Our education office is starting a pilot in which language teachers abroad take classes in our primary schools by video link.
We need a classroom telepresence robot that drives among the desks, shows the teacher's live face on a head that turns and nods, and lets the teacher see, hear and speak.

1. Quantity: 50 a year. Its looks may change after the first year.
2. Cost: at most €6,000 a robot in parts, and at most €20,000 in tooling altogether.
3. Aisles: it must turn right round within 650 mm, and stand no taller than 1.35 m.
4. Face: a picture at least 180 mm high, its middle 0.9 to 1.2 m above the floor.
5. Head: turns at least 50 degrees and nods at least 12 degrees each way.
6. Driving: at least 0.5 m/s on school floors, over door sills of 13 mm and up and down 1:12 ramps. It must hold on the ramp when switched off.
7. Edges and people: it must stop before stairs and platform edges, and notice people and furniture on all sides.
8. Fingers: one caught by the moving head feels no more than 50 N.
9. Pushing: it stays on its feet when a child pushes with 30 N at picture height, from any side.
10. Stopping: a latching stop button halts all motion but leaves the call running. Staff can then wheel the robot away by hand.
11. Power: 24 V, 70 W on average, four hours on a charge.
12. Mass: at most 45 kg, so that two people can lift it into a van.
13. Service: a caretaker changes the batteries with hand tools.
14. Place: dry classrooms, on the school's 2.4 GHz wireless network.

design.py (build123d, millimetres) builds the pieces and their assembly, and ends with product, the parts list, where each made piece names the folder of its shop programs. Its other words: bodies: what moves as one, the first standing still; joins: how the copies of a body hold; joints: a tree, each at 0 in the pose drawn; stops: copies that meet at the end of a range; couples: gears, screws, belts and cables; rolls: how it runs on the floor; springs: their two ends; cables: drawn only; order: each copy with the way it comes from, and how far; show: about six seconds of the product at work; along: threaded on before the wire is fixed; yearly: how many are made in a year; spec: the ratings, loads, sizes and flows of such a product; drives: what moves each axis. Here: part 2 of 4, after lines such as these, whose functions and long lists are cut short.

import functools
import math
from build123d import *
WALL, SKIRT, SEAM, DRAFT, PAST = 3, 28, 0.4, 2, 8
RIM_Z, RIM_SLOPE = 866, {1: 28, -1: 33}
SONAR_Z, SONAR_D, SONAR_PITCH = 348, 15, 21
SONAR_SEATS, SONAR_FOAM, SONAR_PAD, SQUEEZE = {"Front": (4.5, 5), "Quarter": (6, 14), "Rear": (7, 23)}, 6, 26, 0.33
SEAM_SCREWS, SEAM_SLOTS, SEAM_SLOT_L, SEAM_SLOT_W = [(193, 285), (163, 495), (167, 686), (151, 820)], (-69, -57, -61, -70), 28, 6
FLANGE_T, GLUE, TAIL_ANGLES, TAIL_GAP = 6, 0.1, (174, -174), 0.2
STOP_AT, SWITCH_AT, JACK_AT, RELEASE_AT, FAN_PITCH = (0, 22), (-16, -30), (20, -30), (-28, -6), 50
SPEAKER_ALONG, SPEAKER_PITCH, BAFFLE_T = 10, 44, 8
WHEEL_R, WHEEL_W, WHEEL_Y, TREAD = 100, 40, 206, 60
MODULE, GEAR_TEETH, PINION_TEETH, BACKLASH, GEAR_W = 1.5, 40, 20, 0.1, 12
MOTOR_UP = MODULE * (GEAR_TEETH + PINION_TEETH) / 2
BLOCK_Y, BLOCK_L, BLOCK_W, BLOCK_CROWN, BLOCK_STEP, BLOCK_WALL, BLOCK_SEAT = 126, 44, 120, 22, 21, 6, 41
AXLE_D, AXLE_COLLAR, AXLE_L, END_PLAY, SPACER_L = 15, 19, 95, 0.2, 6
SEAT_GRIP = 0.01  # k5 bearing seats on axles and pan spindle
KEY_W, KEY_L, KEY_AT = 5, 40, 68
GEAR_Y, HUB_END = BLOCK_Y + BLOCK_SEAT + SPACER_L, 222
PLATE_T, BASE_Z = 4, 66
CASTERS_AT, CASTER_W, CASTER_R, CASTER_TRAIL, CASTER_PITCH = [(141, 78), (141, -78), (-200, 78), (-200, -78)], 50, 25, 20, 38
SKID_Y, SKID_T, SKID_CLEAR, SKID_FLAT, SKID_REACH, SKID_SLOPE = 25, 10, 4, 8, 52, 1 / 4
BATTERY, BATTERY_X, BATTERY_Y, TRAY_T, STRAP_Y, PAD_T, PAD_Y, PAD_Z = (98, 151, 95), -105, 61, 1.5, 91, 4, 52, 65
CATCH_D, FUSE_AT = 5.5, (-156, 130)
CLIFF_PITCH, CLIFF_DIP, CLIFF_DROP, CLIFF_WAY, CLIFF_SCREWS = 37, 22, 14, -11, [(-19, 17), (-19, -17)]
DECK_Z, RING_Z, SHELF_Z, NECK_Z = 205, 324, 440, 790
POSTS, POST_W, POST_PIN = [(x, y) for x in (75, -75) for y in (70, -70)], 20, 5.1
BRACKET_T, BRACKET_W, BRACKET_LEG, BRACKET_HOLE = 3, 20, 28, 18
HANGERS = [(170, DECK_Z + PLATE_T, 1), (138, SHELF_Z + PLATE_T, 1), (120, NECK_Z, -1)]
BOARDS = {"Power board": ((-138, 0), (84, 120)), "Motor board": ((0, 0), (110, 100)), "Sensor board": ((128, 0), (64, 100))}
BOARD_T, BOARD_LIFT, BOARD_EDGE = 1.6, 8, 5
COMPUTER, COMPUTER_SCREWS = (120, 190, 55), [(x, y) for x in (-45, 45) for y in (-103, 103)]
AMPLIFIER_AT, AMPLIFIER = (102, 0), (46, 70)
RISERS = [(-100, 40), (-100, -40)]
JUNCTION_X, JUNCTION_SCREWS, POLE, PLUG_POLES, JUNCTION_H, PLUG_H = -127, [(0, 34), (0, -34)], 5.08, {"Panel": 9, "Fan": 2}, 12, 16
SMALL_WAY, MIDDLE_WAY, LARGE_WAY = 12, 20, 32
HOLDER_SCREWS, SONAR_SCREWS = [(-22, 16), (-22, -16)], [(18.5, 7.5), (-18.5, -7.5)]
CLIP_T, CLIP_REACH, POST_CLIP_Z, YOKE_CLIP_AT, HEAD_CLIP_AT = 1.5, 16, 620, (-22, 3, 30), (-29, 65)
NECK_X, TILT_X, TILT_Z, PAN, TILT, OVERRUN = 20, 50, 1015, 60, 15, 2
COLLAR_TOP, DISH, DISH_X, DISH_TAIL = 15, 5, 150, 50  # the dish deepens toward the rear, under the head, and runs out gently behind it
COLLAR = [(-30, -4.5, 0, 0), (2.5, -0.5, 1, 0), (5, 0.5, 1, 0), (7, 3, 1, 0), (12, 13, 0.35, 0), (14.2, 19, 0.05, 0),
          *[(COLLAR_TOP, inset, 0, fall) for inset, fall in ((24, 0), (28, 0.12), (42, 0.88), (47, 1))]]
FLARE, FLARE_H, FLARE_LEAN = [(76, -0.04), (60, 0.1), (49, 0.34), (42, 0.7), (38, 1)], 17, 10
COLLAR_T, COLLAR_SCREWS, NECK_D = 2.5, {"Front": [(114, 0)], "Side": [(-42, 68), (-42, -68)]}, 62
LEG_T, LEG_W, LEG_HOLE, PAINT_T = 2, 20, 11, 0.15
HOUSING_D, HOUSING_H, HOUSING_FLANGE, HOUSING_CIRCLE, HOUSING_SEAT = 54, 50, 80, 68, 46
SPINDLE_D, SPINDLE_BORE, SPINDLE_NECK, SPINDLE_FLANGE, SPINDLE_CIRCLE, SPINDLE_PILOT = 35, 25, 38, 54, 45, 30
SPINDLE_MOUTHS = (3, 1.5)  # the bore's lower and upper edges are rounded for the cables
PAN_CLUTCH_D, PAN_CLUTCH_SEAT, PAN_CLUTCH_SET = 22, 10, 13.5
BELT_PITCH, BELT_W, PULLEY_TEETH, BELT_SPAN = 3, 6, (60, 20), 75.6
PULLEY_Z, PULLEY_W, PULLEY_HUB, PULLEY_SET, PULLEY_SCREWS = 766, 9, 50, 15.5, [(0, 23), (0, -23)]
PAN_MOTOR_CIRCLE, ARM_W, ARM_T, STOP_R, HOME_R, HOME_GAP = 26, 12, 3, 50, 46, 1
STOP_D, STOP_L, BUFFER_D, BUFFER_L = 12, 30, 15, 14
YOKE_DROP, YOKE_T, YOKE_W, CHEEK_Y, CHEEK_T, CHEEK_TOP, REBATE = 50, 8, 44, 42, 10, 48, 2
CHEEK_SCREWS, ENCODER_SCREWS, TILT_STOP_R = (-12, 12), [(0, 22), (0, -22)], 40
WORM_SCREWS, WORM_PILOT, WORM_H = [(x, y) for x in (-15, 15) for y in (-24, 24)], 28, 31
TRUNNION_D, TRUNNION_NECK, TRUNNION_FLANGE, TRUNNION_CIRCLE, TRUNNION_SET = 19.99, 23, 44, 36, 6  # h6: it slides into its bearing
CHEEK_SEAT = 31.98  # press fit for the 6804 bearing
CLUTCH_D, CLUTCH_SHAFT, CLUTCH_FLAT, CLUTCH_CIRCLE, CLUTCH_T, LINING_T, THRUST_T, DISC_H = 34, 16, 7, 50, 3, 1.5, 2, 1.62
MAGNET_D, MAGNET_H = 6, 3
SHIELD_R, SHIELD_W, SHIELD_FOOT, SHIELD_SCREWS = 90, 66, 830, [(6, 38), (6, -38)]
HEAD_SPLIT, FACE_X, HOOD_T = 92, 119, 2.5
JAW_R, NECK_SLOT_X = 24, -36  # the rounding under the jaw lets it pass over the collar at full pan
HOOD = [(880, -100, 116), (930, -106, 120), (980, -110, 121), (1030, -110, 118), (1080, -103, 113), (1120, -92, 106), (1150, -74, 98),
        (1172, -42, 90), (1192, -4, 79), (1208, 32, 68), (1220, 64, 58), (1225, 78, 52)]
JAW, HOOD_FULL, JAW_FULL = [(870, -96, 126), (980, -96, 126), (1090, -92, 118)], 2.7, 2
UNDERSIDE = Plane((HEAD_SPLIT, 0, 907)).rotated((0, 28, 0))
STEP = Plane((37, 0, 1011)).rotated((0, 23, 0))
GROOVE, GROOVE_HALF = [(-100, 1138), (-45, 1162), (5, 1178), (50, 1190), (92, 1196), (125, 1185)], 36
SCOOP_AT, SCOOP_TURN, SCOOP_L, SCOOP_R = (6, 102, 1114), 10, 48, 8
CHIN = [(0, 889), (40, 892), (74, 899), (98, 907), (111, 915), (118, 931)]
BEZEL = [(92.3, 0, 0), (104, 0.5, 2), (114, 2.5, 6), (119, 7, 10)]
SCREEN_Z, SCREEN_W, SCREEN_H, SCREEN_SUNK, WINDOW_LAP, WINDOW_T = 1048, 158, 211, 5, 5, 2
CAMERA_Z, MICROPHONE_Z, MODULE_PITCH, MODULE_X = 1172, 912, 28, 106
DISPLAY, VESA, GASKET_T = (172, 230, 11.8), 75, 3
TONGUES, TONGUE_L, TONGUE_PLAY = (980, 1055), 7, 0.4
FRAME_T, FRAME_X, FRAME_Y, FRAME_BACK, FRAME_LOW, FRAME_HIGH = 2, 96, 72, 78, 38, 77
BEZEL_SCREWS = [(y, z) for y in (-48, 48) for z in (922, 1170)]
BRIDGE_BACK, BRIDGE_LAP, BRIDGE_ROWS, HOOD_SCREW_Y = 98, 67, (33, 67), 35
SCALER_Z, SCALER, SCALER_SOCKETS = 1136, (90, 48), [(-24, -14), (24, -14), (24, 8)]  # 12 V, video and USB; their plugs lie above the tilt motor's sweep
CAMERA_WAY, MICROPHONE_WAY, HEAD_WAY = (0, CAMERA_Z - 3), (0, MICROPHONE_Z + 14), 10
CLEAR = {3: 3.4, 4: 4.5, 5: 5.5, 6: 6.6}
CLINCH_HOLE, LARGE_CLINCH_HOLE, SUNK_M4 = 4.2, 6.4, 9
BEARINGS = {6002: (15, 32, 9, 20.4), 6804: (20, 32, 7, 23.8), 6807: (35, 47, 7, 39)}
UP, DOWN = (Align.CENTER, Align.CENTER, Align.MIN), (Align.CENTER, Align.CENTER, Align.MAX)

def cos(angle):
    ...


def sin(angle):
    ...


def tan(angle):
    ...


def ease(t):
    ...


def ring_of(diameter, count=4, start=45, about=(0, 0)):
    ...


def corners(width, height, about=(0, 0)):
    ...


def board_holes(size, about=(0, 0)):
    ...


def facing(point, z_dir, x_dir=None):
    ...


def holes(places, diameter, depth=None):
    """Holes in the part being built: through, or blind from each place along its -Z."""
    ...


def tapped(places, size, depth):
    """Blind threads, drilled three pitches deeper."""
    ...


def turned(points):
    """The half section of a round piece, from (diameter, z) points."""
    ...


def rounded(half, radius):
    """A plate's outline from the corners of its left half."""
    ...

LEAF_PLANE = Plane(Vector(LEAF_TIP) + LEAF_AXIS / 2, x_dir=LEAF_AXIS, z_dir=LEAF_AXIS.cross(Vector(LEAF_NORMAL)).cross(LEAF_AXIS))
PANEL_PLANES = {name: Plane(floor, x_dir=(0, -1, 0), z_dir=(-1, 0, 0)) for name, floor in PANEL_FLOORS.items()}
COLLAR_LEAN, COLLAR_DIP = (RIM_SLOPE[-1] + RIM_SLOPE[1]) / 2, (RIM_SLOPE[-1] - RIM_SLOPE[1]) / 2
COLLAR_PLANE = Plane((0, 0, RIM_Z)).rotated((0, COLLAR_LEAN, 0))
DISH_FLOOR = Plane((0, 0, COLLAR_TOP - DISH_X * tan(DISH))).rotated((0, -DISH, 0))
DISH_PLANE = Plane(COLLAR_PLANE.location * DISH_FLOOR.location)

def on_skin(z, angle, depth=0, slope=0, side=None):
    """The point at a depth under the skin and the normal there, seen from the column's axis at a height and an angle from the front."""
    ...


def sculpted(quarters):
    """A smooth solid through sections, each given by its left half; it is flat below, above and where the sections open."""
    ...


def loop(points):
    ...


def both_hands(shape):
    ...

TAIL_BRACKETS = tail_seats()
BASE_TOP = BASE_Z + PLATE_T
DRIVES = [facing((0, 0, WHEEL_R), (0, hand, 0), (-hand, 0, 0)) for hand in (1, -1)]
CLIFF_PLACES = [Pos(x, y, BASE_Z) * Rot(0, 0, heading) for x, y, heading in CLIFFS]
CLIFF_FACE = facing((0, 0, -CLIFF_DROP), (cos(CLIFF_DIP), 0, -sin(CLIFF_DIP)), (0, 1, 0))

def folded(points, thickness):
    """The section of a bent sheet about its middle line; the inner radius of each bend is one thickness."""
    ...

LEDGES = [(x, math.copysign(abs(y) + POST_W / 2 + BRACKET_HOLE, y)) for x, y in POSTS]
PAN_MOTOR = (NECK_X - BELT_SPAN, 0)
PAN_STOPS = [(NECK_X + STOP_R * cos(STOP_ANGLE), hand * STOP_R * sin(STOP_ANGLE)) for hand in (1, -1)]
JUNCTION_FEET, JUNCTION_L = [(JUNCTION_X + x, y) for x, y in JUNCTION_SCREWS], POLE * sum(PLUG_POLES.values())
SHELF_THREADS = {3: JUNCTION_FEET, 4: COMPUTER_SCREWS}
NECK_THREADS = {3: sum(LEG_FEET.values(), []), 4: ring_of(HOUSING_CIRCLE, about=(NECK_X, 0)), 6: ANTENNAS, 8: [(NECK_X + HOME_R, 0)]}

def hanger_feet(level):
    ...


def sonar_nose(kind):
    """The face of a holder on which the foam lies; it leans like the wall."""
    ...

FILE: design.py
def sonar_holder(kind):
    """X looks out through the shell from the transducers' faces."""
    floor = RING_Z + PLATE_T - SONAR_Z
    with BuildPart() as holder:
        with Locations((-11, 0, floor)):
            Box(20, SONAR_PITCH + SONAR_PAD, SONAR_PAD / 2 - floor, align=(Align.MIN, Align.CENTER, Align.MIN))
            Box(17, SONAR_PITCH + SONAR_PAD, 4, align=(Align.MAX, Align.CENTER, Align.MIN))
        fillet(holder.edges().filter_by(Axis.X).group_by(Axis.Z)[-1], 3)
        split(bisect_by=sonar_nose(kind), keep=Keep.BOTTOM)
        holes([facing((0, y, 0), (1, 0, 0)) for y in (-SONAR_PITCH / 2, SONAR_PITCH / 2)], 14.6)
        holes([facing((0, y, z), (1, 0, 0)) for y, z in SONAR_SCREWS], 1.8)
        holes(HOLDER_SCREWS, CLEAR[3])
    return holder.part


def make_front_sonar_holder():
    return sonar_holder("Front")


def make_quarter_sonar_holder():
    return sonar_holder("Quarter")


def make_rear_sonar_holder():
    return sonar_holder("Rear")


def make_sonar_gasket():
    """The shell squeezes it, and it then sleeves each transducer to its hole and parts sender from receiver."""
    with BuildPart() as gasket:
        with BuildSketch():
            SlotCenterToCenter(SONAR_PITCH, SONAR_PAD)
        extrude(amount=SONAR_FOAM)
        holes([(-SONAR_PITCH / 2, 0), (SONAR_PITCH / 2, 0)], SONAR_D + 1)
    return gasket.part


def make_shelf():
    with BuildPart() as shelf:
        extrude(rounded([(135, 55), (90, 118), (10, 150), (-40, 150), (-95, 115), (-140, 50)], 15), PLATE_T, dir=(0, 0, 1))
        with BuildSketch():
            with Locations(POSTS):
                RectangleRounded(POST_W + 1, POST_W + 1, 1.5)
            with Locations((JUNCTION_X, 0)):
                RectangleRounded(9, JUNCTION_L + 1, 1.5)
        extrude(amount=PLATE_T, mode=Mode.SUBTRACT)
        holes(LEDGES + hanger_feet(1), CLEAR[5])
        for size, places in SHELF_THREADS.items():
            holes(places, size)
        holes(board_holes(AMPLIFIER, AMPLIFIER_AT), CLINCH_HOLE)
        holes(RISERS, LARGE_WAY)
    return shelf.part


def make_neck_plate():
    with BuildPart() as plate:
        extrude(rounded([(138, 22), (88, 92), (5, 132), (-40, 132), (-92, 92), (-122, 45)], 15), PLATE_T, dir=(0, 0, 1))
        holes(POSTS + hanger_feet(2), CLEAR[5])
        holes(PAN_STOPS, CLEAR[6])
        holes([(NECK_X, 0)], 43)
        holes(RISERS, MIDDLE_WAY)
        with BuildSketch():
            with Locations(PAN_MOTOR):
                SlotCenterToCenter(2, 12.5)
            with Locations(ring_of(PAN_MOTOR_CIRCLE, about=PAN_MOTOR)):
                SlotCenterToCenter(2, CLEAR[3])  # the motor slides to tension the belt
        extrude(amount=PLATE_T, mode=Mode.SUBTRACT)
        for size, places in NECK_THREADS.items():
            holes(places, size)
    return plate.part


def bare_board(name):
    size = BOARDS[name][1]
    with BuildPart() as board:
        with BuildSketch():
            RectangleRounded(*size, 3)
        extrude(amount=BOARD_T)
        holes(board_holes(size), 3.2)
    return board.part


def make_power_board():
    return bare_board("Power board")


def make_motor_board():
    return bare_board("Motor board")


def make_sensor_board():
    return bare_board("Sensor board")


# ================================================================ Collar and neck
NECK_TOP, YOKE_Z = NECK_Z + PLATE_T, TILT_Z - YOKE_DROP


@functools.cache
def collar_rings():
    """The collar's outside about the rim's mean plane; the lowest ring lies in the scrap."""
    rim = [COLLAR_PLANE.to_local_coords(on_skin(RIM_Z, a, 0, tan(RIM_SLOPE[1 if cos(a) > 0 else -1]))[0]) for a in range(0, 360, 10)]

    def point(p, high, inset, dip, fall):
        reach = math.hypot(p.X, p.Y)
        flat = Vector(p.X, p.Y) * (1 - (inset + fall * DISH_TAIL * ease((-p.X / reach - 0.6) / 0.4)) / reach)
        return flat + Vector(0, 0, high + dip * tan(COLLAR_DIP) * (math.hypot(p.X, 20) - 20) + fall * tan(DISH) * (flat.X - DISH_X))

    return [[point(p, *row) for p in rim] for row in COLLAR]


NECK_WAY, NECK_SLANT = (NECK_X - DISH_PLANE.origin.X) / DISH_PLANE.x_dir.X, FLARE_H * tan(COLLAR_LEAN - DISH)


def flare_rings():
    return [[DISH_FLOOR.from_local_coords((NECK_WAY - share * NECK_SLANT + x, y, share * (FLARE_H + x * tan(FLARE_LEAN)))) for x, y in ring_of(2 * radius, 24, 0)] for radius, share in FLARE]


def mound(rings, top, depth):
    """The solid through rings, with a flat top of a given normal, at a depth under its outside."""
    def inward(k, j):
        along = rings[k][(j + 1) % len(rings[k])] - rings[k][j - 1]
        normals = [along.cross(rings[i + 1][j] - rings[i][j]).normalized() for i in (k - 1, k) if 0 <= i < len(rings) - 1] + [top]
        if k:
            return -(normals[0] + normals[1]) / (1 + normals[0].dot(normals[1]))
        return -DISH_FLOOR.z_dir if normals[0].Z > 0.5 else -Vector(normals[0].X, normals[0].Y)

    return Solid.make_loft([loop([p + inward(k, j) * depth for j, p in enumerate(ring)]) for k, ring in enumerate(rings)], ruled=True)


def collar_body(depth):
    return mound(collar_rings(), DISH_FLOOR.z_dir, depth) + mound(flare_rings(), DISH_FLOOR.rotated((0, -FLARE_LEAN, 0)).z_dir, depth)


COLLAR_SEATS = [DISH_FLOOR.location * Pos(p) for places in COLLAR_SCREWS.values() for p in places]


def neck_way():
    with BuildSketch(DISH_FLOOR) as opening:
        with Locations((NECK_WAY - NECK_SLANT + 0.5, 0)):
            SlotOverall(NECK_D + 7, NECK_D + 4)
    return opening.sketch


def make_collar():
    outer, room, opening = collar_body(0), collar_body(COLLAR_T), neck_way()
    middle = Solid.extrude(Face(loop([Vector(p.X, p.Y, -50) for p in collar_rings()[4]])), (0, 0, 100))
    with BuildPart() as scrap:
        with BuildSketch(Plane.XZ):
            rise = SEAM + 230 * tan(COLLAR_DIP)
            Polygon((-230, -40), (230, -40), (230, rise), (0, SEAM), (-230, rise), align=None)
        extrude(amount=200, both=True)
        add(middle, mode=Mode.SUBTRACT)
    with BuildPart() as collar:
        add(outer)
        add(room, mode=Mode.SUBTRACT)
        add(scrap.part, mode=Mode.SUBTRACT)
        extrude(opening, 2 * FLARE_H, mode=Mode.SUBTRACT)
        holes(COLLAR_SEATS, CLEAR[3], 10)
    return collar.part


def leg_line(name):
    """The middle line of a collar bracket, from its foot's hole: foot, upright, and the tab under the collar."""
    tab = [DISH_PLANE.from_local_coords((COLLAR_SCREWS[name][0][0] + along, 0, -COLLAR_T - LEG_T / 2)) for along in (LEG_HOLE, -6)]
    return [(7, LEG_T / 2), (-LEG_HOLE, LEG_T / 2), *((p.X - tab[0].X - LEG_HOLE, p.Z - NECK_TOP) for p in tab)]


def leg_seat(name):
    """The clinch nut's hole in a collar bracket's tab."""
    x, z = leg_line(name)[2]
    return Pos(x, 0, z) * Rot(0, COLLAR_LEAN - DISH, 0) * Pos(-LEG_HOLE, 0, LEG_T / 2)


def collar_bracket(name):
    section = folded(leg_line(name), LEG_T)
    with BuildPart() as bracket:
        extrude(Plane.XZ * section, LEG_W / 2, both=True)
        with BuildSketch():
            SlotCenterToCenter(2, CLEAR[3])
        extrude(amount=LEG_T, mode=Mode.SUBTRACT)
        holes([leg_seat(name)], CLINCH_HOLE, LEG_T)
    return bracket.part


def make_front_collar_bracket():
    return collar_bracket("Front")


def make_side_collar_bracket():
    return collar_bracket("Side")


PAN_HOUSING = [(HOUSING_FLANGE - 1, 0), (HOUSING_FLANGE, 0.5), (HOUSING_FLANGE, 6), (HOUSING_D, 6), (HOUSING_D, HOUSING_H - 1), (HOUSING_D - 2, HOUSING_H)]
PAN_HOUSING_BORE = [(48, 0), (47, 0.5), (47, HOUSING_SEAT + END_PLAY), (43, HOUSING_SEAT + END_PLAY), (43, HOUSING_H)]


def make_pan_housing():
    with BuildPart() as housing:
        revolve(turned(PAN_HOUSING + PAN_HOUSING_BORE[::-1]))
        holes(ring_of(HOUSING_CIRCLE), CLEAR[4])
    return housing.part


# Spacers between the pan bearings' outer and inner rings: outside and bore
PAN_SPACERS, PAN_SPAN = {"Outer": (46.9, 43), "Inner": (39, 35.2)}, HOUSING_SEAT - 2 * BEARINGS[6807][2]


def pan_spacer(kind):
    with BuildPart() as spacer:
        Cylinder(PAN_SPACERS[kind][0] / 2, PAN_SPAN, align=UP)
        Hole(PAN_SPACERS[kind][1] / 2)
    return spacer.part


def make_pan_spacer():
    return pan_spacer("Outer")


def make_inner_pan_spacer():
    return pan_spacer("Inner")


# Heights on the spindle count from the pulley's underside
SPINDLE_LOW, SPINDLE_SHOULDER, SPINDLE_TOP = NECK_TOP - PULLEY_Z, NECK_TOP + HOUSING_SEAT - PULLEY_Z, YOKE_Z - PULLEY_Z
SPINDLE = [(SPINDLE_D - 1.04, 0.5), (SPINDLE_D - 0.04, 1), (SPINDLE_D - 0.04, SPINDLE_LOW - 2), (SPINDLE_D + SEAT_GRIP, SPINDLE_LOW - 1), (SPINDLE_D + SEAT_GRIP, SPINDLE_SHOULDER),
           (SPINDLE_NECK, SPINDLE_SHOULDER), (SPINDLE_NECK, SPINDLE_TOP - 6), (SPINDLE_FLANGE, SPINDLE_TOP - 6), (SPINDLE_FLANGE, SPINDLE_TOP),
           (SPINDLE_PILOT - 0.04, SPINDLE_TOP), (SPINDLE_PILOT - 0.04, SPINDLE_TOP + 2.5), (SPINDLE_PILOT - 1.04, SPINDLE_TOP + 3)]
# The spindle is relieved between its seats, and each bearing is pressed on by its inner ring while the outer ring slides in the housing
SPINDLE_RELIEF = [(SPINDLE_D + SEAT_GRIP, SPINDLE_LOW + 8), (SPINDLE_D - 0.3, SPINDLE_LOW + 9), (SPINDLE_D - 0.3, SPINDLE_SHOULDER - 9), (SPINDLE_D + SEAT_GRIP, SPINDLE_SHOULDER - 8)]
SPINDLE_FLAT = SPINDLE_D / 2 - 0.5


def make_pan_spindle():
    with BuildPart() as spindle:
        revolve(turned([(SPINDLE_BORE, SPINDLE[0][1]), *SPINDLE[:4], *SPINDLE_RELIEF, *SPINDLE[4:], (SPINDLE_BORE, SPINDLE[-1][1])]))
        mouths = spindle.edges().filter_by(GeomType.CIRCLE).group_by(SortBy.RADIUS)[0].sort_by(Axis.Z)
        for mouth, radius in zip(mouths, SPINDLE_MOUTHS):
            fillet(mouth, radius)
        holes([(*p, SPINDLE_TOP) for p in ring_of(SPINDLE_CIRCLE)], 4, 6)
        with Locations((SPINDLE_FLAT, 0, PULLEY_SET)):
            Box(4, 20, 10, align=(Align.MIN, Align.CENTER, Align.CENTER), mode=Mode.SUBTRACT)
    return spindle.part


PULLEY_R = [round(teeth * BELT_PITCH / math.pi - 0.76, 2) / 2 for teeth in PULLEY_TEETH]  # HTD 3M
PAN_PULLEY = [(2 * PULLEY_R[0], 0), (2 * PULLEY_R[0], PULLEY_W), (PULLEY_HUB, PULLEY_W), (PULLEY_HUB, SPINDLE_LOW - 6), (SPINDLE_NECK, SPINDLE_LOW - 6), (SPINDLE_NECK, SPINDLE_LOW)]
PAN_PULLEY_BORE = [(SPINDLE_D, 0), (SPINDLE_D, SPINDLE_LOW - 0.5), (SPINDLE_D + 1, SPINDLE_LOW)]


def belt_grooves(radius, teeth, start, width):
    with BuildSketch(Plane.XY.offset(start)) as grooves:
        with PolarLocations(radius + 0.8, teeth):
            SlotCenterToCenter(2, 2)
    extrude(grooves.sketch, width, mode=Mode.SUBTRACT)


def make_pan_pulley():
    with BuildPart() as pulley:
        revolve(turned(PAN_PULLEY + PAN_PULLEY_BORE[::-1]))
        belt_grooves(PULLEY_R[0], PULLEY_TEETH[0], 0, PULLEY_W)
        holes([facing((PULLEY_HUB / 2, 0, PULLEY_SET), (1, 0, 0))], 5, PULLEY_HUB / 2)
        tapped([facing((*p, 0), (0, 0, -1)) for p in PULLEY_SCREWS], 3, 8)
    return pulley.part


def make_stop_arm():
    with BuildPart() as arm:
        with BuildSketch() as outline:
            Circle(PULLEY_R[0] + 1)
            with Locations((STOP_R - 14, 0)):
                RectangleRounded(42, ARM_W, 3)
            Circle(SPINDLE_BORE / 2 + SPINDLE_MOUTHS[0] + 1, mode=Mode.SUBTRACT)
        extrude(amount=ARM_T)
        holes(PULLEY_SCREWS, CLEAR[3])
    return arm.part


YOKE_REACH, CHEEK_DROP = TILT_X - NECK_X, YOKE_DROP - YOKE_T + REBATE
YOKE_OUTLINE = [(YOKE_REACH + YOKE_W / 2, CHEEK_Y + CHEEK_T), (YOKE_REACH - YOKE_W / 2, CHEEK_Y + CHEEK_T), (-SPINDLE_FLANGE / 2 - 1, 20)]
CHEEK_FEET = [(YOKE_REACH + x, hand * (CHEEK_Y + CHEEK_T / 2)) for hand in (1, -1) for x in CHEEK_SCREWS]


def make_yoke_base():
    """Its origin lies on the pan axis."""
    end = CHEEK_Y + CHEEK_T
    with BuildPart() as base:
        extrude(rounded(YOKE_OUTLINE, 2), YOKE_T, dir=(0, 0, 1))
        with Locations([(YOKE_REACH, hand * end, YOKE_T) for hand in (1, -1)]):
            Box(2 * YOKE_W, 2 * CHEEK_T, 2 * REBATE, mode=Mode.SUBTRACT)
        Hole(SPINDLE_PILOT / 2)
        holes(ring_of(SPINDLE_CIRCLE) + CHEEK_FEET, CLEAR[4])
        holes(SHIELD_SCREWS, 3)
    return base.part


YOKE_CLIP = facing(YOKE_CLIP_AT, (0, -1, 0), (-1, 0, 0))
CLIP_FEET, CLIP_EDGE = ring_of(SPINDLE_CIRCLE)[2:], 8
CLIP_LINE = [(CLIP_FEET[0][1] - CLIP_EDGE, LEG_T / 2), (YOKE_CLIP_AT[1] + LEG_T / 2, LEG_T / 2), (YOKE_CLIP_AT[1] + LEG_T / 2, YOKE_CLIP_AT[2] + CLIP_EDGE)]


def make_clip_bracket():
    """It lies under the two right-hand yoke screws and holds a clip over the spindle's bore; its origin lies on the pan axis."""
    section, rear = folded(CLIP_LINE, LEG_T), YOKE_CLIP_AT[0] - CLIP_EDGE
    with BuildPart() as bracket:
        extrude(Plane.YZ.offset(rear) * section, 2 * CLIP_EDGE, dir=(1, 0, 0))
        with BuildSketch():
            with Locations((rear, CLIP_LINE[0][0])):
                Rectangle(CLIP_FEET[1][0] + CLIP_EDGE - rear, 2 * CLIP_EDGE, align=Align.MIN)
            Circle(SPINDLE_PILOT / 2, mode=Mode.SUBTRACT)
        extrude(amount=LEG_T)
        holes(CLIP_FEET, CLEAR[4])
        holes([YOKE_CLIP], LARGE_CLINCH_HOLE, LEG_T)
    return bracket.part


def make_yoke_cheek():
    """Z runs outward along the tilt axis, Y up. The bearing's shoulder is bored in line with its seat, and centres the tilt motor's pilot."""
    outer, wide = CHEEK_SEAT, BEARINGS[6804][2]
    with BuildPart() as cheek:
        with BuildSketch():
            with BuildLine():
                half = YOKE_W / 2
                FilletPolyline((half, -CHEEK_DROP), (half, CHEEK_TOP), (-half, CHEEK_TOP), (-half, -CHEEK_DROP), radius=7)
                Line((-half, -CHEEK_DROP), (half, -CHEEK_DROP))
            make_face()
        extrude(amount=CHEEK_T, dir=(0, 0, 1))
        revolve(turned([(0, 0), (WORM_PILOT, 0), (WORM_PILOT, CHEEK_T - wide), (outer, CHEEK_T - wide), (outer, CHEEK_T - 0.5), (outer + 1, CHEEK_T), (0, CHEEK_T)]), mode=Mode.SUBTRACT)
        holes(WORM_SCREWS, CLEAR[4])
        holes(ENCODER_SCREWS, 3)
        holes([(0, TILT_STOP_R)], 6)
        tapped([facing((x, -CHEEK_DROP, CHEEK_T / 2), (0, -1, 0)) for x in CHEEK_SCREWS], 4, 12)
    return cheek.part


# Lengths on a trunnion count outward from the cheek's outer face
TRUNNION_REACH = FRAME_Y + FRAME_T - CHEEK_Y - CHEEK_T
JOURNAL = [(TRUNNION_D - 1, -7.5), (TRUNNION_D, -7), (TRUNNION_D, END_PLAY), (TRUNNION_NECK, END_PLAY)]
SENSOR_TRUNNION = [*JOURNAL, (TRUNNION_NECK, TRUNNION_REACH), (TRUNNION_FLANGE, TRUNNION_REACH), (TRUNNION_FLANGE, TRUNNION_REACH + 3.5), (TRUNNION_FLANGE - 1, TRUNNION_REACH + 4)]
# The clutch's stack: the trunnion's flange, a lining, the plate that is screwed to the head frame, a lining, the thrust washer, two disc springs and the nut
CLUTCH_FACE, THRUST_Z = TRUNNION_REACH - LINING_T, TRUNNION_REACH + CLUTCH_T + LINING_T
CLUTCH_NUT_Z = THRUST_Z + THRUST_T + 2 * DISC_H
CLUTCH_END, FLAT_Z = CLUTCH_NUT_Z + 9.5, THRUST_Z - 0.5
DRIVE_TRUNNION = [*JOURNAL, (TRUNNION_NECK, CLUTCH_FACE - 4), (CLUTCH_D, CLUTCH_FACE - 4), (CLUTCH_D, CLUTCH_FACE), (CLUTCH_SHAFT, CLUTCH_FACE),
                  (CLUTCH_SHAFT, CLUTCH_END - 0.7), (CLUTCH_SHAFT - 1.4, CLUTCH_END)]


def make_drive_trunnion():
    first = JOURNAL[0][1]
    with BuildPart() as pivot:
        revolve(turned([*DRIVE_TRUNNION, (8, CLUTCH_END), (8, first + 0.5), (9, first)]))  # its end is threaded M16 x 1
        Box(8 / 2 + 1.4, 3, 2 * CLUTCH_END, align=(Align.MIN, Align.CENTER, Align.CENTER), mode=Mode.SUBTRACT)  # keyway for the motor's 3 mm key
        with Locations((-CLUTCH_FLAT, 0, FLAT_Z)):
            Box(4, CLUTCH_SHAFT, 20, align=(Align.MAX, Align.CENTER, Align.MIN), mode=Mode.SUBTRACT)
        holes([facing((0, TRUNNION_NECK / 2, TRUNNION_SET), (0, 1, 0))], 4, TRUNNION_NECK / 2)
    return pivot.part


def make_clutch_plate():
    with BuildPart() as plate:
        Cylinder(CLUTCH_CIRCLE / 2 + 5, CLUTCH_T, align=UP)
        Hole(CLUTCH_SHAFT / 2 + 0.05)
        holes(ring_of(CLUTCH_CIRCLE), CLEAR[3])
    return plate.part


def make_clutch_lining():
    with BuildPart() as lining:
        Cylinder(CLUTCH_D / 2, LINING_T, align=UP)
        Hole(CLUTCH_SHAFT / 2 + 0.2)
    return lining.part


def make_thrust_washer():
    """Its flat turns it with the trunnion, so a slipping head can't loosen the nut."""
    with BuildPart() as washer:
        with BuildSketch():
            Circle(CLUTCH_SHAFT / 2 + 0.15)
            split(bisect_by=Plane.YZ.offset(-CLUTCH_FLAT - 0.15))
        hole = extrude(amount=THRUST_T, mode=Mode.PRIVATE)
        Cylinder(CLUTCH_D / 2, THRUST_T, align=UP)
        add(hole, mode=Mode.SUBTRACT)
    return washer.part


def make_sensor_trunnion():
    """It turns with the head and carries the encoder's magnet, so the angle stays true after the clutch has slipped."""
    with BuildPart() as pivot:
        revolve(turned([(0, JOURNAL[0][1]), *SENSOR_TRUNNION, (0, SENSOR_TRUNNION[-1][1])]))
        holes([facing((0, 0, JOURNAL[0][1]), (0, 0, -1))], MAGNET_D + 0.1, MAGNET_H)
        holes(ring_of(TRUNNION_CIRCLE), CLEAR[3])
    return pivot.part


def make_neck_shield():
    """A sleeve round the spindle, and a trough about the tilt axis that closes the hood's slot; its origin lies on that axis."""
    with BuildPart() as sleeve:
        for wall, half, mode in ((0, SHIELD_W / 2, Mode.ADD), (2, SHIELD_W / 2 - 2.5, Mode.SUBTRACT)):
            with BuildSketch(Plane.XZ):
                Circle(SHIELD_R - wall)
                Circle(SHIELD_R - 18, mode=Mode.SUBTRACT)
                Polygon((0, 0), (-100, -10), (-100, -100), (8, -100), align=None, mode=Mode.INTERSECT)
            extrude(amount=half, both=True, mode=mode)
        with Locations((-YOKE_REACH, 0, -YOKE_DROP)):
            Cylinder(NECK_D / 2, YOKE_Z - SHIELD_FOOT, align=DOWN)
            with Locations((SHIELD_SCREWS[0][0], 0)):
                Box(9, 2 * SHIELD_SCREWS[0][1] + 9, 4, align=DOWN)
            holes([(0, 0)], NECK_D - 5, YOKE_Z - SHIELD_FOOT)
            holes(SHIELD_SCREWS, CLEAR[3], 4)
    return sleeve.part


# ================================================================ Head
def helmet(rows, full, wall):
    """A body of half ovals behind the bezel, through rows of height, rear and half width."""
    profile, sections = Edge.make_spline([(rear, half, z) for z, rear, half in rows]), []
    for k in range(41):
        point, way = profile @ (k / 40), profile % (k / 40)
        lean = math.atan2(way.X, way.Z)
        deep, half, z = HEAD_SPLIT - point.X - wall * math.cos(lean), point.Y - wall, point.Z - wall * math.sin(lean)
        reach = [(a, (sin(a) ** full + abs(cos(a)) ** full) ** (-1 / full)) for a in range(0, 91, 5)]
        sections.append([Vector(HEAD_SPLIT - deep * r * sin(a), half * r * cos(a), z) for a, r in reach])
    return sculpted(sections)

def groove(wall):
    """The channel over the crown, between the two ears."""
    half = GROOVE_HALF + wall * tan(22.5)
    outline = [(-half, -wall), (half, -wall), (half + 50, 50 - wall), (-half - 50, 50 - wall)]
    return Solid.make_loft([Wire.make_polygon([(x, y, z + up) for y, up in outline]) for x, z in GROOVE])


def scoop(wall):
    """The spindle that leaves the small dimple in the hood's left side."""
    with BuildPart() as spindle:
        with BuildSketch():
            Ellipse(SCOOP_L + wall, SCOOP_R + wall)
            split(bisect_by=Plane.XZ, keep=Keep.BOTTOM)
        revolve(axis=Axis.X)
    return Pos(SCOOP_AT) * Rot(0, 0, SCOOP_TURN) * Pos(0, SCOOP_R - 4, 0) * spindle.part


def hood_body(wall):
    below = STEP.offset(wall) * Pos(-70, 0, 0) * Solid.make_box(300, 300, 150, Plane((-150, -150, -150)))
    undercut, scoops = below - Pos(1, 0, 0) * helmet(JAW, JAW_FULL, wall), both_hands(scoop(wall))
    with BuildPart() as hood:
        add(helmet(HOOD, HOOD_FULL, wall))
        split(bisect_by=UNDERSIDE.offset(wall))
        for cutter in (undercut, groove(wall), scoops):
            add(cutter, mode=Mode.SUBTRACT)
        fillet(hood.faces().filter_by(UNDERSIDE).edges().filter_by(GeomType.LINE, reverse=True), JAW_R - wall)
    return hood.part


HOOD_SEATS = [facing((TILT_X - BRIDGE_BACK, hand * HOOD_SCREW_Y, TILT_Z + z), (-1, 0, 0)) for hand in (1, -1) for z in BRIDGE_ROWS]


def make_hood():
    outer, room = hood_body(0), hood_body(HOOD_T)
    pillars = [seat * Solid.make_cylinder(6, 70) for seat in HOOD_SEATS]
    with BuildPart() as hood:
        add(outer)
        add(room - pillars, mode=Mode.SUBTRACT)
        holes([seat * Pos(0, 0, 74) for seat in HOOD_SEATS], 6.5, 70)
        holes([seat * Pos(0, 0, 5) for seat in HOOD_SEATS], CLEAR[3], 6)
        with BuildSketch(Plane.XY.offset(880)):
            with Locations((NECK_SLOT_X, 0)):
                RectangleRounded(160, SHIELD_W + 4, 8, align=(Align.MIN, Align.CENTER))
        extrude(amount=105, mode=Mode.SUBTRACT)
    return hood.part


def face_outline(x, inset, drop):
    half = CHIN + [(wide, z) for z, _, wide in HOOD[2:]]
    flat = [(-y, z) for y, z in half[:0:-1]] + half
    steps = [sum(math.dist(a, b) for a, b in zip(flat[:k], flat[1:])) for k in range(len(flat))]
    points = [Vector(x, y * (1 - inset / 121), z + inset * (1 - ease((z - CHIN[0][1]) / 100)) - drop * ease((z - SCREEN_Z) / 175)) for y, z in flat]
    return Wire([Edge.make_spline(points, parameters=steps), Edge.make_line(points[-1], points[0])])


MODULE_SEATS = [(hand * MODULE_PITCH / 2, z) for z in (CAMERA_Z, MICROPHONE_Z) for hand in (1, -1)]
WINDOW_X = FACE_X - SCREEN_SUNK


def tongue_seats():
    """Where tongues of the bezel reach under the hood's front edge, with Z outward, and their widths."""
    side, crown = Edge.make_spline([(rear, half, z) for z, rear, half in HOOD]), Edge.make_spline([(x, 0, z) for x, z in GROOVE])
    seats = [(Pos(HEAD_SPLIT, 0, (crown & Plane.YZ.offset(HEAD_SPLIT - TONGUE_L)).Z), 50)]
    for z in TONGUES:
        low, high = (side & Plane.XY.offset(z + way * 10) for way in (-1, 1))
        seats += [(facing((HEAD_SPLIT, hand * (low.Y + high.Y) / 2, z), (0, hand * 20, low.Y - high.Y), (1, 0, 0)), 20) for hand in (1, -1)]
    return seats


def make_bezel():
    outer = Solid.make_loft([face_outline(*row) for row in BEZEL]) - groove(0)
    room = Solid.make_loft([face_outline(x, inset + WALL, drop + WALL) for x, inset, drop in [(HEAD_SPLIT - 1, 0, 0), BEZEL[1], (WINDOW_X, *BEZEL[2][1:])]]) - groove(WALL)
    with BuildPart() as bezel:
        add(outer)
        add(room, mode=Mode.SUBTRACT)
        for seats, x, radius, pilot in ((BEZEL_SCREWS, FRAME_X + FRAME_T, 4, 2.3), (MODULE_SEATS, MODULE_X, 3, 1.8)):
            with Locations([facing((x, y, z), (1, 0, 0)) for y, z in seats]):
                Cylinder(radius, WINDOW_X + 1 - x, align=UP)
                Cylinder(pilot / 2, WINDOW_X - x, align=UP, mode=Mode.SUBTRACT)
        with BuildSketch(Plane((WINDOW_X + 1, 0, SCREEN_Z), x_dir=(0, 1, 0), z_dir=(1, 0, 0))):  # the rim in which the window floats
            for grow, mode in ((WINDOW_LAP + 2, Mode.ADD), (WINDOW_LAP + 0.6, Mode.SUBTRACT)):
                RectangleRounded(SCREEN_W + 2 * grow, SCREEN_H + 2 * grow, grow + 1, mode=mode)
        extrude(amount=-WINDOW_T - 2)
        for seat, wide in tongue_seats():
            with Locations(seat):
                with Locations((-TONGUE_L, 0, -HOOD_T - TONGUE_PLAY)):
                    Box(2 * TONGUE_L, wide, WALL, align=(Align.MIN, Align.CENTER, Align.MAX))
                with Locations((0.5, 0, -2)):
                    Box(TONGUE_L - 0.5, wide, 2, align=(Align.MIN, Align.CENTER, Align.MAX))
        for x, grow in ((WINDOW_X, 0), (FACE_X, 4)):
            with BuildSketch(Plane((x, 0, SCREEN_Z), x_dir=(0, 1, 0), z_dir=(1, 0, 0))):
                RectangleRounded(SCREEN_W + 2 * grow, SCREEN_H + 2 * grow, 2 + grow)
        loft(mode=Mode.SUBTRACT)
        with BuildSketch(Plane((FACE_X, 0, CAMERA_Z - 8), x_dir=(0, 1, 0), z_dir=(1, 0, 0))):
            Polygon((-48, 0), (48, 0), (62, 10), (50, 40), (-50, 40), (-62, 10), align=None)
        extrude(amount=-1.5, mode=Mode.SUBTRACT)
        holes([facing((FACE_X, 0, CAMERA_Z), (1, 0, 0))], 9, 8)
        holes([facing((FACE_X, 0, MICROPHONE_Z), (1, 0, 0))], 7, 8)
    return bezel.part


def make_screen_window():
    with BuildPart() as window:
        with BuildSketch():
            RectangleRounded(SCREEN_W + 2 * WINDOW_LAP, SCREEN_H + 2 * WINDOW_LAP, 6)
        extrude(amount=WINDOW_T)
    return window.part


def make_screen_gasket():
    with BuildPart() as gasket:
        with BuildSketch():
            RectangleRounded(SCREEN_W + 2 * WINDOW_LAP, SCREEN_H + 2 * WINDOW_LAP, 6)
            RectangleRounded(SCREEN_W + 1, SCREEN_H + 1, 2, mode=Mode.SUBTRACT)
        extrude(amount=GASKET_T)
    return gasket.part


# The head's frame and bridge are built about the tilt axis
FRAME_FRONT = FRAME_X - TILT_X
VESA_HOLES = corners(VESA, VESA, (0, SCREEN_Z))  # VESA MIS-D 75
HEAD_CLIP = facing((HEAD_CLIP_AT[0], -FRAME_Y, HEAD_CLIP_AT[1]), (0, 1, 0), (1, 0, 0))


def on_frame(places):
    return [facing((FRAME_FRONT, y, z - TILT_Z), (-1, 0, 0)) for y, z in places]


def on_sides(places, hands=(1, -1)):
    """Places on the inside of the frame's left (1) and right (-1) sides, with Z outward."""
    return [facing((x, hand * FRAME_Y, z), (0, hand, 0)) for hand in hands for x, z in places]


def channel(tips, web, half):
    return [(tips, half), (web, half), (web, -half), (tips, -half)]


BRIDGE_SEATS = on_sides([(-BRIDGE_LAP, z) for z in BRIDGE_ROWS])
SIDE_NUTS = on_sides(ring_of(CLUTCH_CIRCLE), [1]) + on_sides(ring_of(TRUNNION_CIRCLE), [-1]) + BRIDGE_SEATS
FRAME_LINE = channel(-FRAME_BACK, FRAME_FRONT + FRAME_T / 2, FRAME_Y + FRAME_T / 2)
BRIDGE_LINE = channel(10 - BRIDGE_LAP, FRAME_T / 2 - BRIDGE_BACK, FRAME_Y + 1.5 * FRAME_T + 0.2)


def make_head_frame():
    section = folded(FRAME_LINE, FRAME_T)
    low, high = BEZEL_SCREWS[0][1] - 7 - TILT_Z, BEZEL_SCREWS[1][1] + 7 - TILT_Z
    swing = TILT + OVERRUN - math.degrees(1 / TILT_STOP_R)
    with BuildPart() as frame:
        extrude(Plane.XY.offset(-FRAME_LOW) * section, FRAME_LOW + FRAME_HIGH, dir=(0, 0, 1))
        with BuildSketch(Plane.YZ.offset(FRAME_FRONT)):
            with Locations((0, (low + high) / 2)):
                RectangleRounded(2 * FRAME_Y - 14, high - low, 6)
        extrude(amount=FRAME_T)
        with BuildSketch(Plane.XZ):
            SlotArc(Edge.make_circle(TILT_STOP_R, start_angle=90 - swing, end_angle=90 + swing), BUFFER_D + 2)
        extrude(amount=FRAME_Y + FRAME_T, both=True, mode=Mode.SUBTRACT)
        holes(on_sides([(0, 0)], [1]), CLUTCH_D + 2)
        holes(on_sides([(0, 0)], [-1]), TRUNNION_NECK + 0.2)
        holes(SIDE_NUTS + on_frame(board_holes(SCALER, (0, SCALER_Z))), CLINCH_HOLE)
        holes([HEAD_CLIP], LARGE_CLINCH_HOLE, FRAME_T)
        holes(on_sides([HEAD_CLIP_AT], [1]), 12)  # the driver's way to the clip's screw
        holes(on_frame(VESA_HOLES), CLEAR[4])
        holes(on_frame(BEZEL_SCREWS), CLEAR[3])
        holes(on_frame([(0, SCREEN_Z)]), 30)
        holes(on_frame([CAMERA_WAY, MICROPHONE_WAY]), HEAD_WAY)
    return frame.part


def make_head_bridge():
    section = folded(BRIDGE_LINE, FRAME_T)
    with BuildPart() as bridge:
        extrude(Plane.XY.offset(BRIDGE_ROWS[0] - 10) * section, BRIDGE_ROWS[1] - BRIDGE_ROWS[0] + 20, dir=(0, 0, 1))
        holes(BRIDGE_SEATS, 3.8)
        holes([Pos(-TILT_X, 0, -TILT_Z) * seat for seat in HOOD_SEATS], CLINCH_HOLE)
    return bridge.part


# ================================================================ Standard parts
def hex_socket(across, top, depth):
    with BuildSketch(Plane.XY.offset(top)) as socket:
        RegularPolygon(across / 2, 6, major_radius=False)
    extrude(socket.sketch, -depth, mode=Mode.SUBTRACT)


def screw(size, length, head, key):
    """A socket screw from the half section of its head."""
    with BuildPart() as part:
        revolve(turned([(0, -length), (size - 0.8, -length), (size, 0.4 - length), *head, (0, head[-1][1])]))
        hex_socket(key, head[-1][1], 0.4 * size)
    return part.part


def cap_screw(size, length):  # ISO 4762
    head = {3: 5.5, 4: 7, 5: 8.5, 6: 10}[size]
    return screw(size, length, [(size, 0), (head, 0), (head, 0.9 * size), (0.9 * head, size)], max(size - 1, 2.5))


def button_screw(size, length):  # ISO 7380
    head = 1.9 * size
    return screw(size, length, [(size, 0), (head, 0), (head, 0.08 * size), (0.85 * head, 0.3 * size), (0.5 * head, 0.55 * size)], (size + 1) / 2)


def countersunk_screw(size, length):  # ISO 10642
    return screw(size, length, [(size, -0.62 * size), (2.24 * size, 0)], (size + 1) / 2)


def set_screw(size, length):  # ISO 4026
    return screw(size, length, [(size, 0)], size / 2)


def tapping_screw(size, length):
    with BuildPart() as part:
        revolve(turned([(0, -length), (0.2 * size, -length), (size, 0.8 * size - length), (size, 0), (1.9 * size, 0), (1.9 * size, 0.48 * size), (1.25 * size, 0.83 * size), (0, 0.83 * size)]))
        with Locations((0, 0, 0.83 * size)), PolarLocations(0, 2, angular_range=180):
            Box(size, 0.2 * size, 0.8 * size, mode=Mode.SUBTRACT)
    return part.part


def round_part(*points):
    with BuildPart() as part:
        revolve(turned(points))
    return part.part


def sleeve(bore, outer, low, high):
    return round_part((bore, low), (outer, low), (outer, high), (bore, high))


def clinch_nut(size=3):
    shank, body, high = {3: (CLINCH_HOLE, 6.3, 1.5), 5: (LARGE_CLINCH_HOLE, 8.7, 2)}[size]
    return round_part((size, -0.9), (shank, -0.9), (shank, 0), (body, 0), (body, high), (size, high))


def hex_nut(size, across, high, insert=0):
    with BuildPart() as nut:
        with BuildSketch():
            RegularPolygon(across / 2, 6, major_radius=False)
        extrude(amount=high)
        if insert:
            Cylinder(0.44 * across, high + insert, align=UP)
        Hole(size / 2)
    return nut.part


def inner_ring(number):
    bore, _, wide, race = BEARINGS[number]
    return sleeve(bore, race, 0, wide)


def outer_ring(number):
    _, outer, wide, race = BEARINGS[number]
    return sleeve(race + 0.6, outer, 0, wide)


def parallel_key():  # DIN 6885 A
    with BuildPart() as key:
        with BuildSketch():
            SlotOverall(KEY_L - 0.2, KEY_W)
        extrude(amount=KEY_W)
    return key.part


def shoulder_screw():  # DIN 923
    high = 2 * TRAY_T + 0.1
    with BuildPart() as part:
        revolve(turned([(0, -6), (3.2, -6), (4, -5.6), (4, 0), (CATCH_D, 0), (CATCH_D, high), (8.5, high), (8.5, high + 2.4), (0, high + 2.4)]))
        with Locations((0, 0, high + 2.4)):
            Box(10, 1, 2.4, mode=Mode.SUBTRACT)
    return part.part


def slot_nut():
    with BuildPart() as nut:
        with BuildSketch(Plane.YZ):
            Polygon((-3.2, -3.4), (3.2, -3.4), (5, -1.5), (5, 0), (2.9, 0), (2.9, 1), (-2.9, 1), (-2.9, 0), (-5, 0), (-5, -1.5), align=None)
        extrude(amount=5, both=True)
        holes([(0, 0)], 5)
    return nut.part


# ================================================================ Bought units; a motor's shaft leaves its face at Z = 0 toward +Z
def gearmotor(gearhead, can, pilot, shaft, circle, size, brake=0):
    """A planetary gearhead and its motor, each as (diameter, length); behind them the length of a brake, and the encoder's cap."""
    (head_d, head_l), (can_d, can_l) = gearhead, can
    back, end = -head_l - can_l, -head_l - can_l - brake - 16
    with BuildPart() as case:
        revolve(turned([(0, end), (can_d - 8, end), (can_d - 4, end + 2), (can_d - 4, back), (can_d, back), (can_d, -head_l - 3), (can_d - 3, -head_l - 3),
                        (can_d - 3, -head_l), (head_d, -head_l), (head_d, 0), (pilot, 0), (pilot, 2), (shaft + 0.1, 2), (shaft + 0.1, -12), (0, -12)]))
        holes([(*p, 0) for p in ring_of(circle)], size, 9)
    return case.part


def motor_shaft(diameter, length, keyed=False):
    """An output shaft with a key on +X, or a flat on +Y."""
    with BuildPart() as shaft:
        revolve(turned([(0, -11.9), (diameter, -11.9), (diameter, length - 0.5), (diameter - 1, length), (0, length)]))
        with Locations((0, 0, length - 9)):
            if keyed:
                Box(diameter / 2 + 1.2, 3, 16, align=(Align.MIN, Align.CENTER, Align.CENTER))
            else:
                with Locations((0, diameter / 2 + 0.5)):
                    Box(diameter, 2, 18, mode=Mode.SUBTRACT)
    return shaft.part


def worm_motor():
    with BuildPart() as case:
        with BuildSketch():
            RectangleRounded(40, 2 * WORM_H, 4)
        extrude(amount=-33)
        with Locations(facing((0, WORM_H, -17), (0, 1, 0))):
            Cylinder(15.5, 57, align=UP)
        Cylinder(WORM_PILOT / 2 - 0.01, 2, align=UP)
        holes([(0, 0, 2)], 8.1, 14)
        holes([(*p, 0) for p in WORM_SCREWS], 4, 9)
    return case.part


def tilt_encoder():
    with BuildPart() as board:
        Box(20, 52, BOARD_T, align=DOWN)
        Box(5, 4, 1.5, align=UP)
        with Locations((0, 0, -BOARD_T)):
            Box(5, 8, 5, align=DOWN)
        holes(ENCODER_SCREWS, 3.2)
    return board.part


PAN_CLUTCH_SCREW = facing((0, 7.5, PAN_CLUTCH_SET), (0, 1, 0))


def motor_pulley():
    bore, rim = PAN_CLUTCH_SEAT + 0.05, PAN_CLUTCH_D
    with BuildPart() as pulley:
        revolve(turned([(bore, 0), (rim, 0), (rim, 1), (2 * PULLEY_R[1], 1), (2 * PULLEY_R[1], PULLEY_W), (rim, PULLEY_W), (rim, PULLEY_W + 1), (bore, PULLEY_W + 1)]))
        belt_grooves(PULLEY_R[1], PULLEY_TEETH[1], 1, PULLEY_W - 1)
    return pulley.part


def pan_clutch():
    """Its hub lies above the pulley; lining, disc springs and the sealed setting nut lie below."""
    seat, rim, top = PAN_CLUTCH_SEAT, PAN_CLUTCH_D, PULLEY_W + 1
    with BuildPart() as clutch:
        revolve(turned([(6, -13), (16, -13), (16, -7), (rim - 2, -7), (rim - 2, -3), (rim, -3), (rim, 0), (seat, 0), (seat, top), (rim, top), (rim, top + 1.5), (15, top + 1.5), (15, 17), (6, 17)]))
        holes([PAN_CLUTCH_SCREW], 3, 7.5)
    return clutch.part


def pan_belt():  # drawn without its teeth
    large, small = PULLEY_R
    lean = math.degrees(math.asin((large - small) / BELT_SPAN))
    with BuildPart() as belt:
        with BuildSketch():
            for back, mode in ((1.2, Mode.ADD), (0, Mode.SUBTRACT)):
                a, b = Vector(-sin(lean), cos(lean)) * (large + back), Vector(-sin(lean), cos(lean)) * (small + back) - Vector(BELT_SPAN, 0)
                with BuildLine():
                    Line(a, b)
                    ThreePointArc(b, (-BELT_SPAN - small - back, 0), (b.X, -b.Y))
                    Line((b.X, -b.Y), (a.X, -a.Y))
                    ThreePointArc((a.X, -a.Y), (large + back, 0), a)
                make_face(mode=mode)
        extrude(amount=BELT_W, dir=(0, 0, 1))
    return belt.part


RIM_R = WHEEL_R - 13


def tyre():
    with BuildPart() as tread:
        Cylinder(WHEEL_R, WHEEL_W)
        fillet(tread.edges().filter_by(GeomType.CIRCLE), 4)
        Hole(RIM_R)
        for hand in (1, -1):
            with Locations((0, 0, hand * WHEEL_W / 2)), PolarLocations(WHEEL_R, TREAD):
                Box(6, 4, WHEEL_W - 8, mode=Mode.SUBTRACT)
    return tread.part


def wheel_centre():
    near, far, rim = GEAR_Y + GEAR_W - WHEEL_Y, HUB_END - WHEEL_Y, WHEEL_W / 2
    with BuildPart() as centre:
        revolve(turned([(AXLE_D, near), (34, near), (34, 0), (2 * RIM_R - 8, 0), (2 * RIM_R - 8, -rim), (2 * RIM_R, -rim), (2 * RIM_R, rim), (2 * RIM_R - 8, rim),
                        (2 * RIM_R - 8, 6), (34, 6), (34, far), (AXLE_D, far)]))
        holes(ring_of(104, 6, 30), 38)
        Box(AXLE_D / 2 + 2.3, KEY_W, 60, align=(Align.MIN, Align.CENTER, Align.CENTER), mode=Mode.SUBTRACT)
    return centre.part


CASTER_AXLE = (-CASTER_TRAIL, 0, CASTER_R - BASE_Z)


def caster_plate():
    with BuildPart() as plate:
        with BuildSketch():
            RectangleRounded(CASTER_W, CASTER_W, 5)
        extrude(amount=-2.5)
        Cylinder(17, 9, align=DOWN)
        Cylinder(4, 13, align=DOWN)
        holes(corners(CASTER_PITCH, CASTER_PITCH), CLEAR[5])
    return plate.part


def caster_fork():
    x, _, z = CASTER_AXLE
    with BuildPart() as fork:
        with BuildSketch(Plane.XZ):
            Polygon((12, -12), (-17, -12), (x - 7, z), (x + 5, z - 5), align=None)
            with Locations((x, z)):
                Circle(8)
        extrude(amount=13, both=True)
        Box(80, 22, 120, mode=Mode.SUBTRACT)
        with Locations((0, 0, -9)):
            Cylinder(19, 4, align=DOWN)
        with Locations(facing(CASTER_AXLE, (0, 1, 0))):
            Cylinder(3, 28)
        holes([(0, 0, -9)], 8.1, 4)
    return fork.part


def caster_wheel():
    with BuildPart() as wheel:
        Cylinder(CASTER_R, 21.6)
        fillet(wheel.edges().filter_by(GeomType.CIRCLE), 5)
        Hole(3.05)
    return wheel.part


TERMINALS = [(-30, 62), (30, 62)]


def battery():
    with BuildPart() as block:
        Box(*BATTERY, align=UP)
        fillet(block.edges().filter_by(Axis.Z), 4)
        with Locations([(*p, BATTERY[2]) for p in TERMINALS]):
            Box(6.3, 0.8, 7, align=UP)  # 6.3 mm blade terminals
    return block.part


def fuse_holder():
    with BuildPart() as holder:
        with Locations((-14, 0)):
            Box(44, 14, 4, align=UP)
        with Locations((-22, 0)):
            Box(28, 14, 26, align=UP)
        holes([(0, 0)], CLEAR[4])
    return holder.part


def cliff_sensor():
    with BuildPart() as sensor:
        with BuildSketch():
            SlotCenterToCenter(CLIFF_PITCH, 7.5)
        extrude(amount=1.5)
        Box(29.5, 13, 7, align=UP)
        with Locations((-9, 0), (9, 0)):
            Cylinder(4, 13, align=UP)
        holes([(-CLIFF_PITCH / 2, 0), (CLIFF_PITCH / 2, 0)], 3.2)
    return sensor.part


def sonar():
    with BuildPart() as module:
        with Locations((-11, 0, 0)):
            Box(1.6, 43, 21, align=(Align.MAX, Align.CENTER, Align.CENTER))
        with Locations((-15.6, 0, 4)):
            Box(6, 10, 6)
        with Locations([facing((0, y, 0), (1, 0, 0)) for y in (-SONAR_PITCH / 2, SONAR_PITCH / 2)]):
            Cylinder(7, 11, align=DOWN)
            Cylinder(5.5, 0.6, align=DOWN, mode=Mode.SUBTRACT)
        holes([facing((0, y, z), (1, 0, 0)) for y, z in SONAR_SCREWS], 2.4)
    return module.part


PLUG_Y = {name: hand * (JUNCTION_L - POLE * PLUG_POLES[name]) / 2 for name, hand in zip(PLUG_POLES, (-1, 1))}


def plug_nose(name, mode=Mode.ADD):
    Box(8, POLE * PLUG_POLES[name] - 1.5, 8, align=DOWN, mode=mode)


def junction():
    with BuildPart() as header:
        Box(12, 2 * JUNCTION_SCREWS[0][1] + 8, 3, align=UP)
        Box(12, JUNCTION_L + 2, JUNCTION_H, align=UP)
        Box(8, JUNCTION_L, PLATE_T + 4, align=DOWN)
        holes(JUNCTION_SCREWS, CLEAR[3])
        for name, y in PLUG_Y.items():
            with Locations((0, y, JUNCTION_H)):
                plug_nose(name, Mode.SUBTRACT)
    return header.part


def junction_plug(name):
    with BuildPart() as plug:
        Box(12, POLE * PLUG_POLES[name] - 0.2, PLUG_H, align=UP)
        plug_nose(name)
    return plug.part


def computer():
    with BuildPart() as case:
        Box(*COMPUTER, align=UP)
        fillet(case.edges().filter_by(Axis.Z), 4)
        with Locations((0, 0, COMPUTER[2])), GridLocations(1, 10, 1, 17):
            Box(COMPUTER[0], 6, 16, mode=Mode.SUBTRACT)
        Box(COMPUTER[0] - 14, COMPUTER[1] + 30, 2, align=UP)
        holes(COMPUTER_SCREWS, CLEAR[4])
        with Locations((-COMPUTER[0] / 2, 0, 22)), GridLocations(1, 18, 1, 6):
            Box(4, 13, 8, mode=Mode.SUBTRACT)
    return case.part


def module(size, parts):
    """A bought board on four M3 holes, with its larger parts as (x, y, length, width, height)."""
    with BuildPart() as board:
        Box(*size, BOARD_T, align=UP)
        for x, y, *block in parts:
            with Locations((x, y, BOARD_T)):
                Box(*block, align=UP)
        holes(board_holes(size), 3.2)
    return board.part


def face_module(nose, reach):
    """A camera or microphone on a small board; Z looks out of the face."""
    with BuildPart() as board:
        Box(MODULE_PITCH + 6, 11, BOARD_T, align=DOWN)
        Cylinder(nose / 2, reach, align=UP)
        with Locations((0, 0, -BOARD_T)):
            Box(8, 5, 3, align=DOWN)
        holes([(-MODULE_PITCH / 2, 0), (MODULE_PITCH / 2, 0)], 2.4)
    return board.part


def display():
    with BuildPart() as panel:
        with BuildSketch():
            RectangleRounded(*DISPLAY[:2], 4)
        extrude(amount=DISPLAY[2])
        holes([facing((*p, 0), (0, 0, -1)) for p in corners(VESA, VESA)], 4, 8)
    return panel.part


def speaker():
    with BuildPart() as driver:
        with BuildSketch():
            RectangleRounded(53, 53, 5)
        extrude(amount=2.5)
        revolve(turned([(0, 0), (49, 0), (49, 4), (30, 13), (34, 13), (34, 23), (0, 23)]))
        revolve(turned([(0, 0), (45, 0), (14, 9), (0, 7)]), mode=Mode.SUBTRACT)
        holes(corners(SPEAKER_PITCH, SPEAKER_PITCH), CLEAR[3])
    return driver.part


def fan():
    with BuildPart() as case:
        with BuildSketch():
            RectangleRounded(60, 60, 4)
            Circle(28.5, mode=Mode.SUBTRACT)
            Circle(12)
            with PolarLocations(20, 7):
                Rectangle(19, 5, rotation=20)
        extrude(amount=15)
        holes(corners(FAN_PITCH, FAN_PITCH), 4.3)
    return case.part


def stop_button():
    return round_part((0, -42), (22, -42), (22, 0), (29, 0), (29, 6), (20, 6), (20, 12), (38, 12), (38, 18), (30, 22), (0, 23))


def release_button():
    return round_part((0, -22), (6, -22), (6, -16), (12, -16), (12, 0), (14, 0), (14, 1.5), (8, 1.5), (8, 3), (0, 3))


def power_switch():
    with BuildPart() as rocker:
        Box(21, 15, 2, align=UP)
        Box(16, 10, 4.5, align=UP)
        Box(19, 12.7, 11, align=DOWN)
        Box(7.8, 4.8, 17, align=DOWN)
    return rocker.part


def cable_bush(way, plate=PLATE_T):
    """A snap bush for a hole in a plate; its flange lies on Z = 0."""
    barb, tip = -plate - 0.1, -plate - 2
    with BuildPart() as bush:
        revolve(turned([(way - 2.5, tip), (way - 1, tip), (way + 0.8, barb), (way - 0.1, barb), (way - 0.1, 0), (way + 3, 0), (way + 3, 1.5), (way - 2.5, 1.5)]))
        with PolarLocations(0, 2, angular_range=180):
            Box(2 * way, 1.5, -tip, align=DOWN, mode=Mode.SUBTRACT)
    return bush.part


def cable_clip(bore):
    """A P-clip with its lining; its screw stands on the origin, and its loop runs along Y."""
    with BuildPart() as clip:
        with BuildSketch(Plane.XZ):
            with Locations((-CLIP_REACH, 0)):
                Rectangle(CLIP_REACH + 7, 2 * CLIP_T, align=Align.MIN)
            with Locations((-CLIP_REACH, bore / 2 + CLIP_T)):
                Circle(bore / 2 + CLIP_T)
                Circle(bore / 2, mode=Mode.SUBTRACT)
        extrude(amount=6, both=True)
        holes([(0, 0)], CLEAR[5])
    return clip.part


# ================================================================ Where each copy stands
def lying(points, z):
    return [Pos(*p, z) for p in points]


def hanging(points, z):
    return [facing((*p, z), (0, 0, -1), (1, 0, 0)) for p in points]


def on(bases, *steps):
    return [base * step for base in bases for step in steps]


def flange_places(x):
    return [facing((x, 0, 0), (1, 0, 0), (0, 1, 0)), facing((x + FLANGE_T, 0, 0), (-1, 0, 0), (0, -1, 0))]


HERE, FLIP = [Location()], Rot(180, 0, 0)
BLOCKS = on(DRIVES, Pos(0, 0, BLOCK_Y))
AXLES = on(BLOCKS, Pos(0, 0, END_PLAY))
WHEEL_MOTORS = on(BLOCKS, Pos(0, MOTOR_UP, BLOCK_L - BLOCK_WALL))
PINIONS = on(DRIVES, Pos(0, MOTOR_UP, GEAR_Y - 0.5) * Rot(0, 0, 180 / PINION_TEETH))
CASTERS = lying(CASTERS_AT, BASE_Z)
SKIDS = [facing((x, math.copysign(SKID_Y, y) + math.copysign(SKID_T / 2, x), 0), (0, -x, 0), (x, 0, 0)) for x, y in CASTERS_AT]
CLIFF_SENSORS = on(CLIFF_PLACES, CLIFF_FACE)
TRAYS = on(lying([(BATTERY_X, BATTERY_Y), (BATTERY_X, -BATTERY_Y)], BASE_TOP), Rot(0, 0, 90))
STRAPS = on(TRAYS, Pos(0, 0, TRAY_T))
DECK_TOP, SHELF_TOP = DECK_Z + PLATE_T, SHELF_Z + PLATE_T
BOARD_POSTS = [p for at, size in BOARDS.values() for p in board_holes(size, at)]
POST_BRACKETS = [facing((x, math.copysign(abs(y) + POST_W / 2, y), z), (0, 0, -1), (0, -y, 0)) for z in (RING_Z, SHELF_Z) for x, y in POSTS]
SHELL_BRACKETS = [facing((0, hand * y, z), (0, 0, way), (1, 0, 0)) for y, z, way in HANGERS for hand in (1, -1)]
BRACKET_LEG_SEAT, BRACKET_FOOT_SEAT = facing((-BRACKET_T, 0, BRACKET_HOLE), (-1, 0, 0), (0, 0, 1)), facing((-BRACKET_HOLE, 0, -PLATE_T), (0, 0, -1))
BRACKETS = POST_BRACKETS + SHELL_BRACKETS + TAIL_BRACKETS
JUNCTION = Pos(JUNCTION_X, 0, SHELF_TOP)
PLUGS = {name: JUNCTION * Pos(0, y, JUNCTION_H) for name, y in PLUG_Y.items()}
SEAM_SEATS = [facing((0, hand * y, z), (-1, 0, 0)) for y, z in SEAM_SCREWS for hand in (1, -1)]
PANELS = [plane.location for plane in PANEL_PLANES.values()]
HATCH, SWITCHES = PANELS
LEAF_SEAT = LEAF_PLANE.offset(-WALL - GLUE).from_local_coords((SPEAKER_ALONG, 2, 0))
BAFFLES = [facing(*((v.X, hand * v.Y, v.Z) for v in (LEAF_SEAT, -LEAF_PLANE.z_dir, LEAF_PLANE.x_dir))) for hand in (1, -1)]
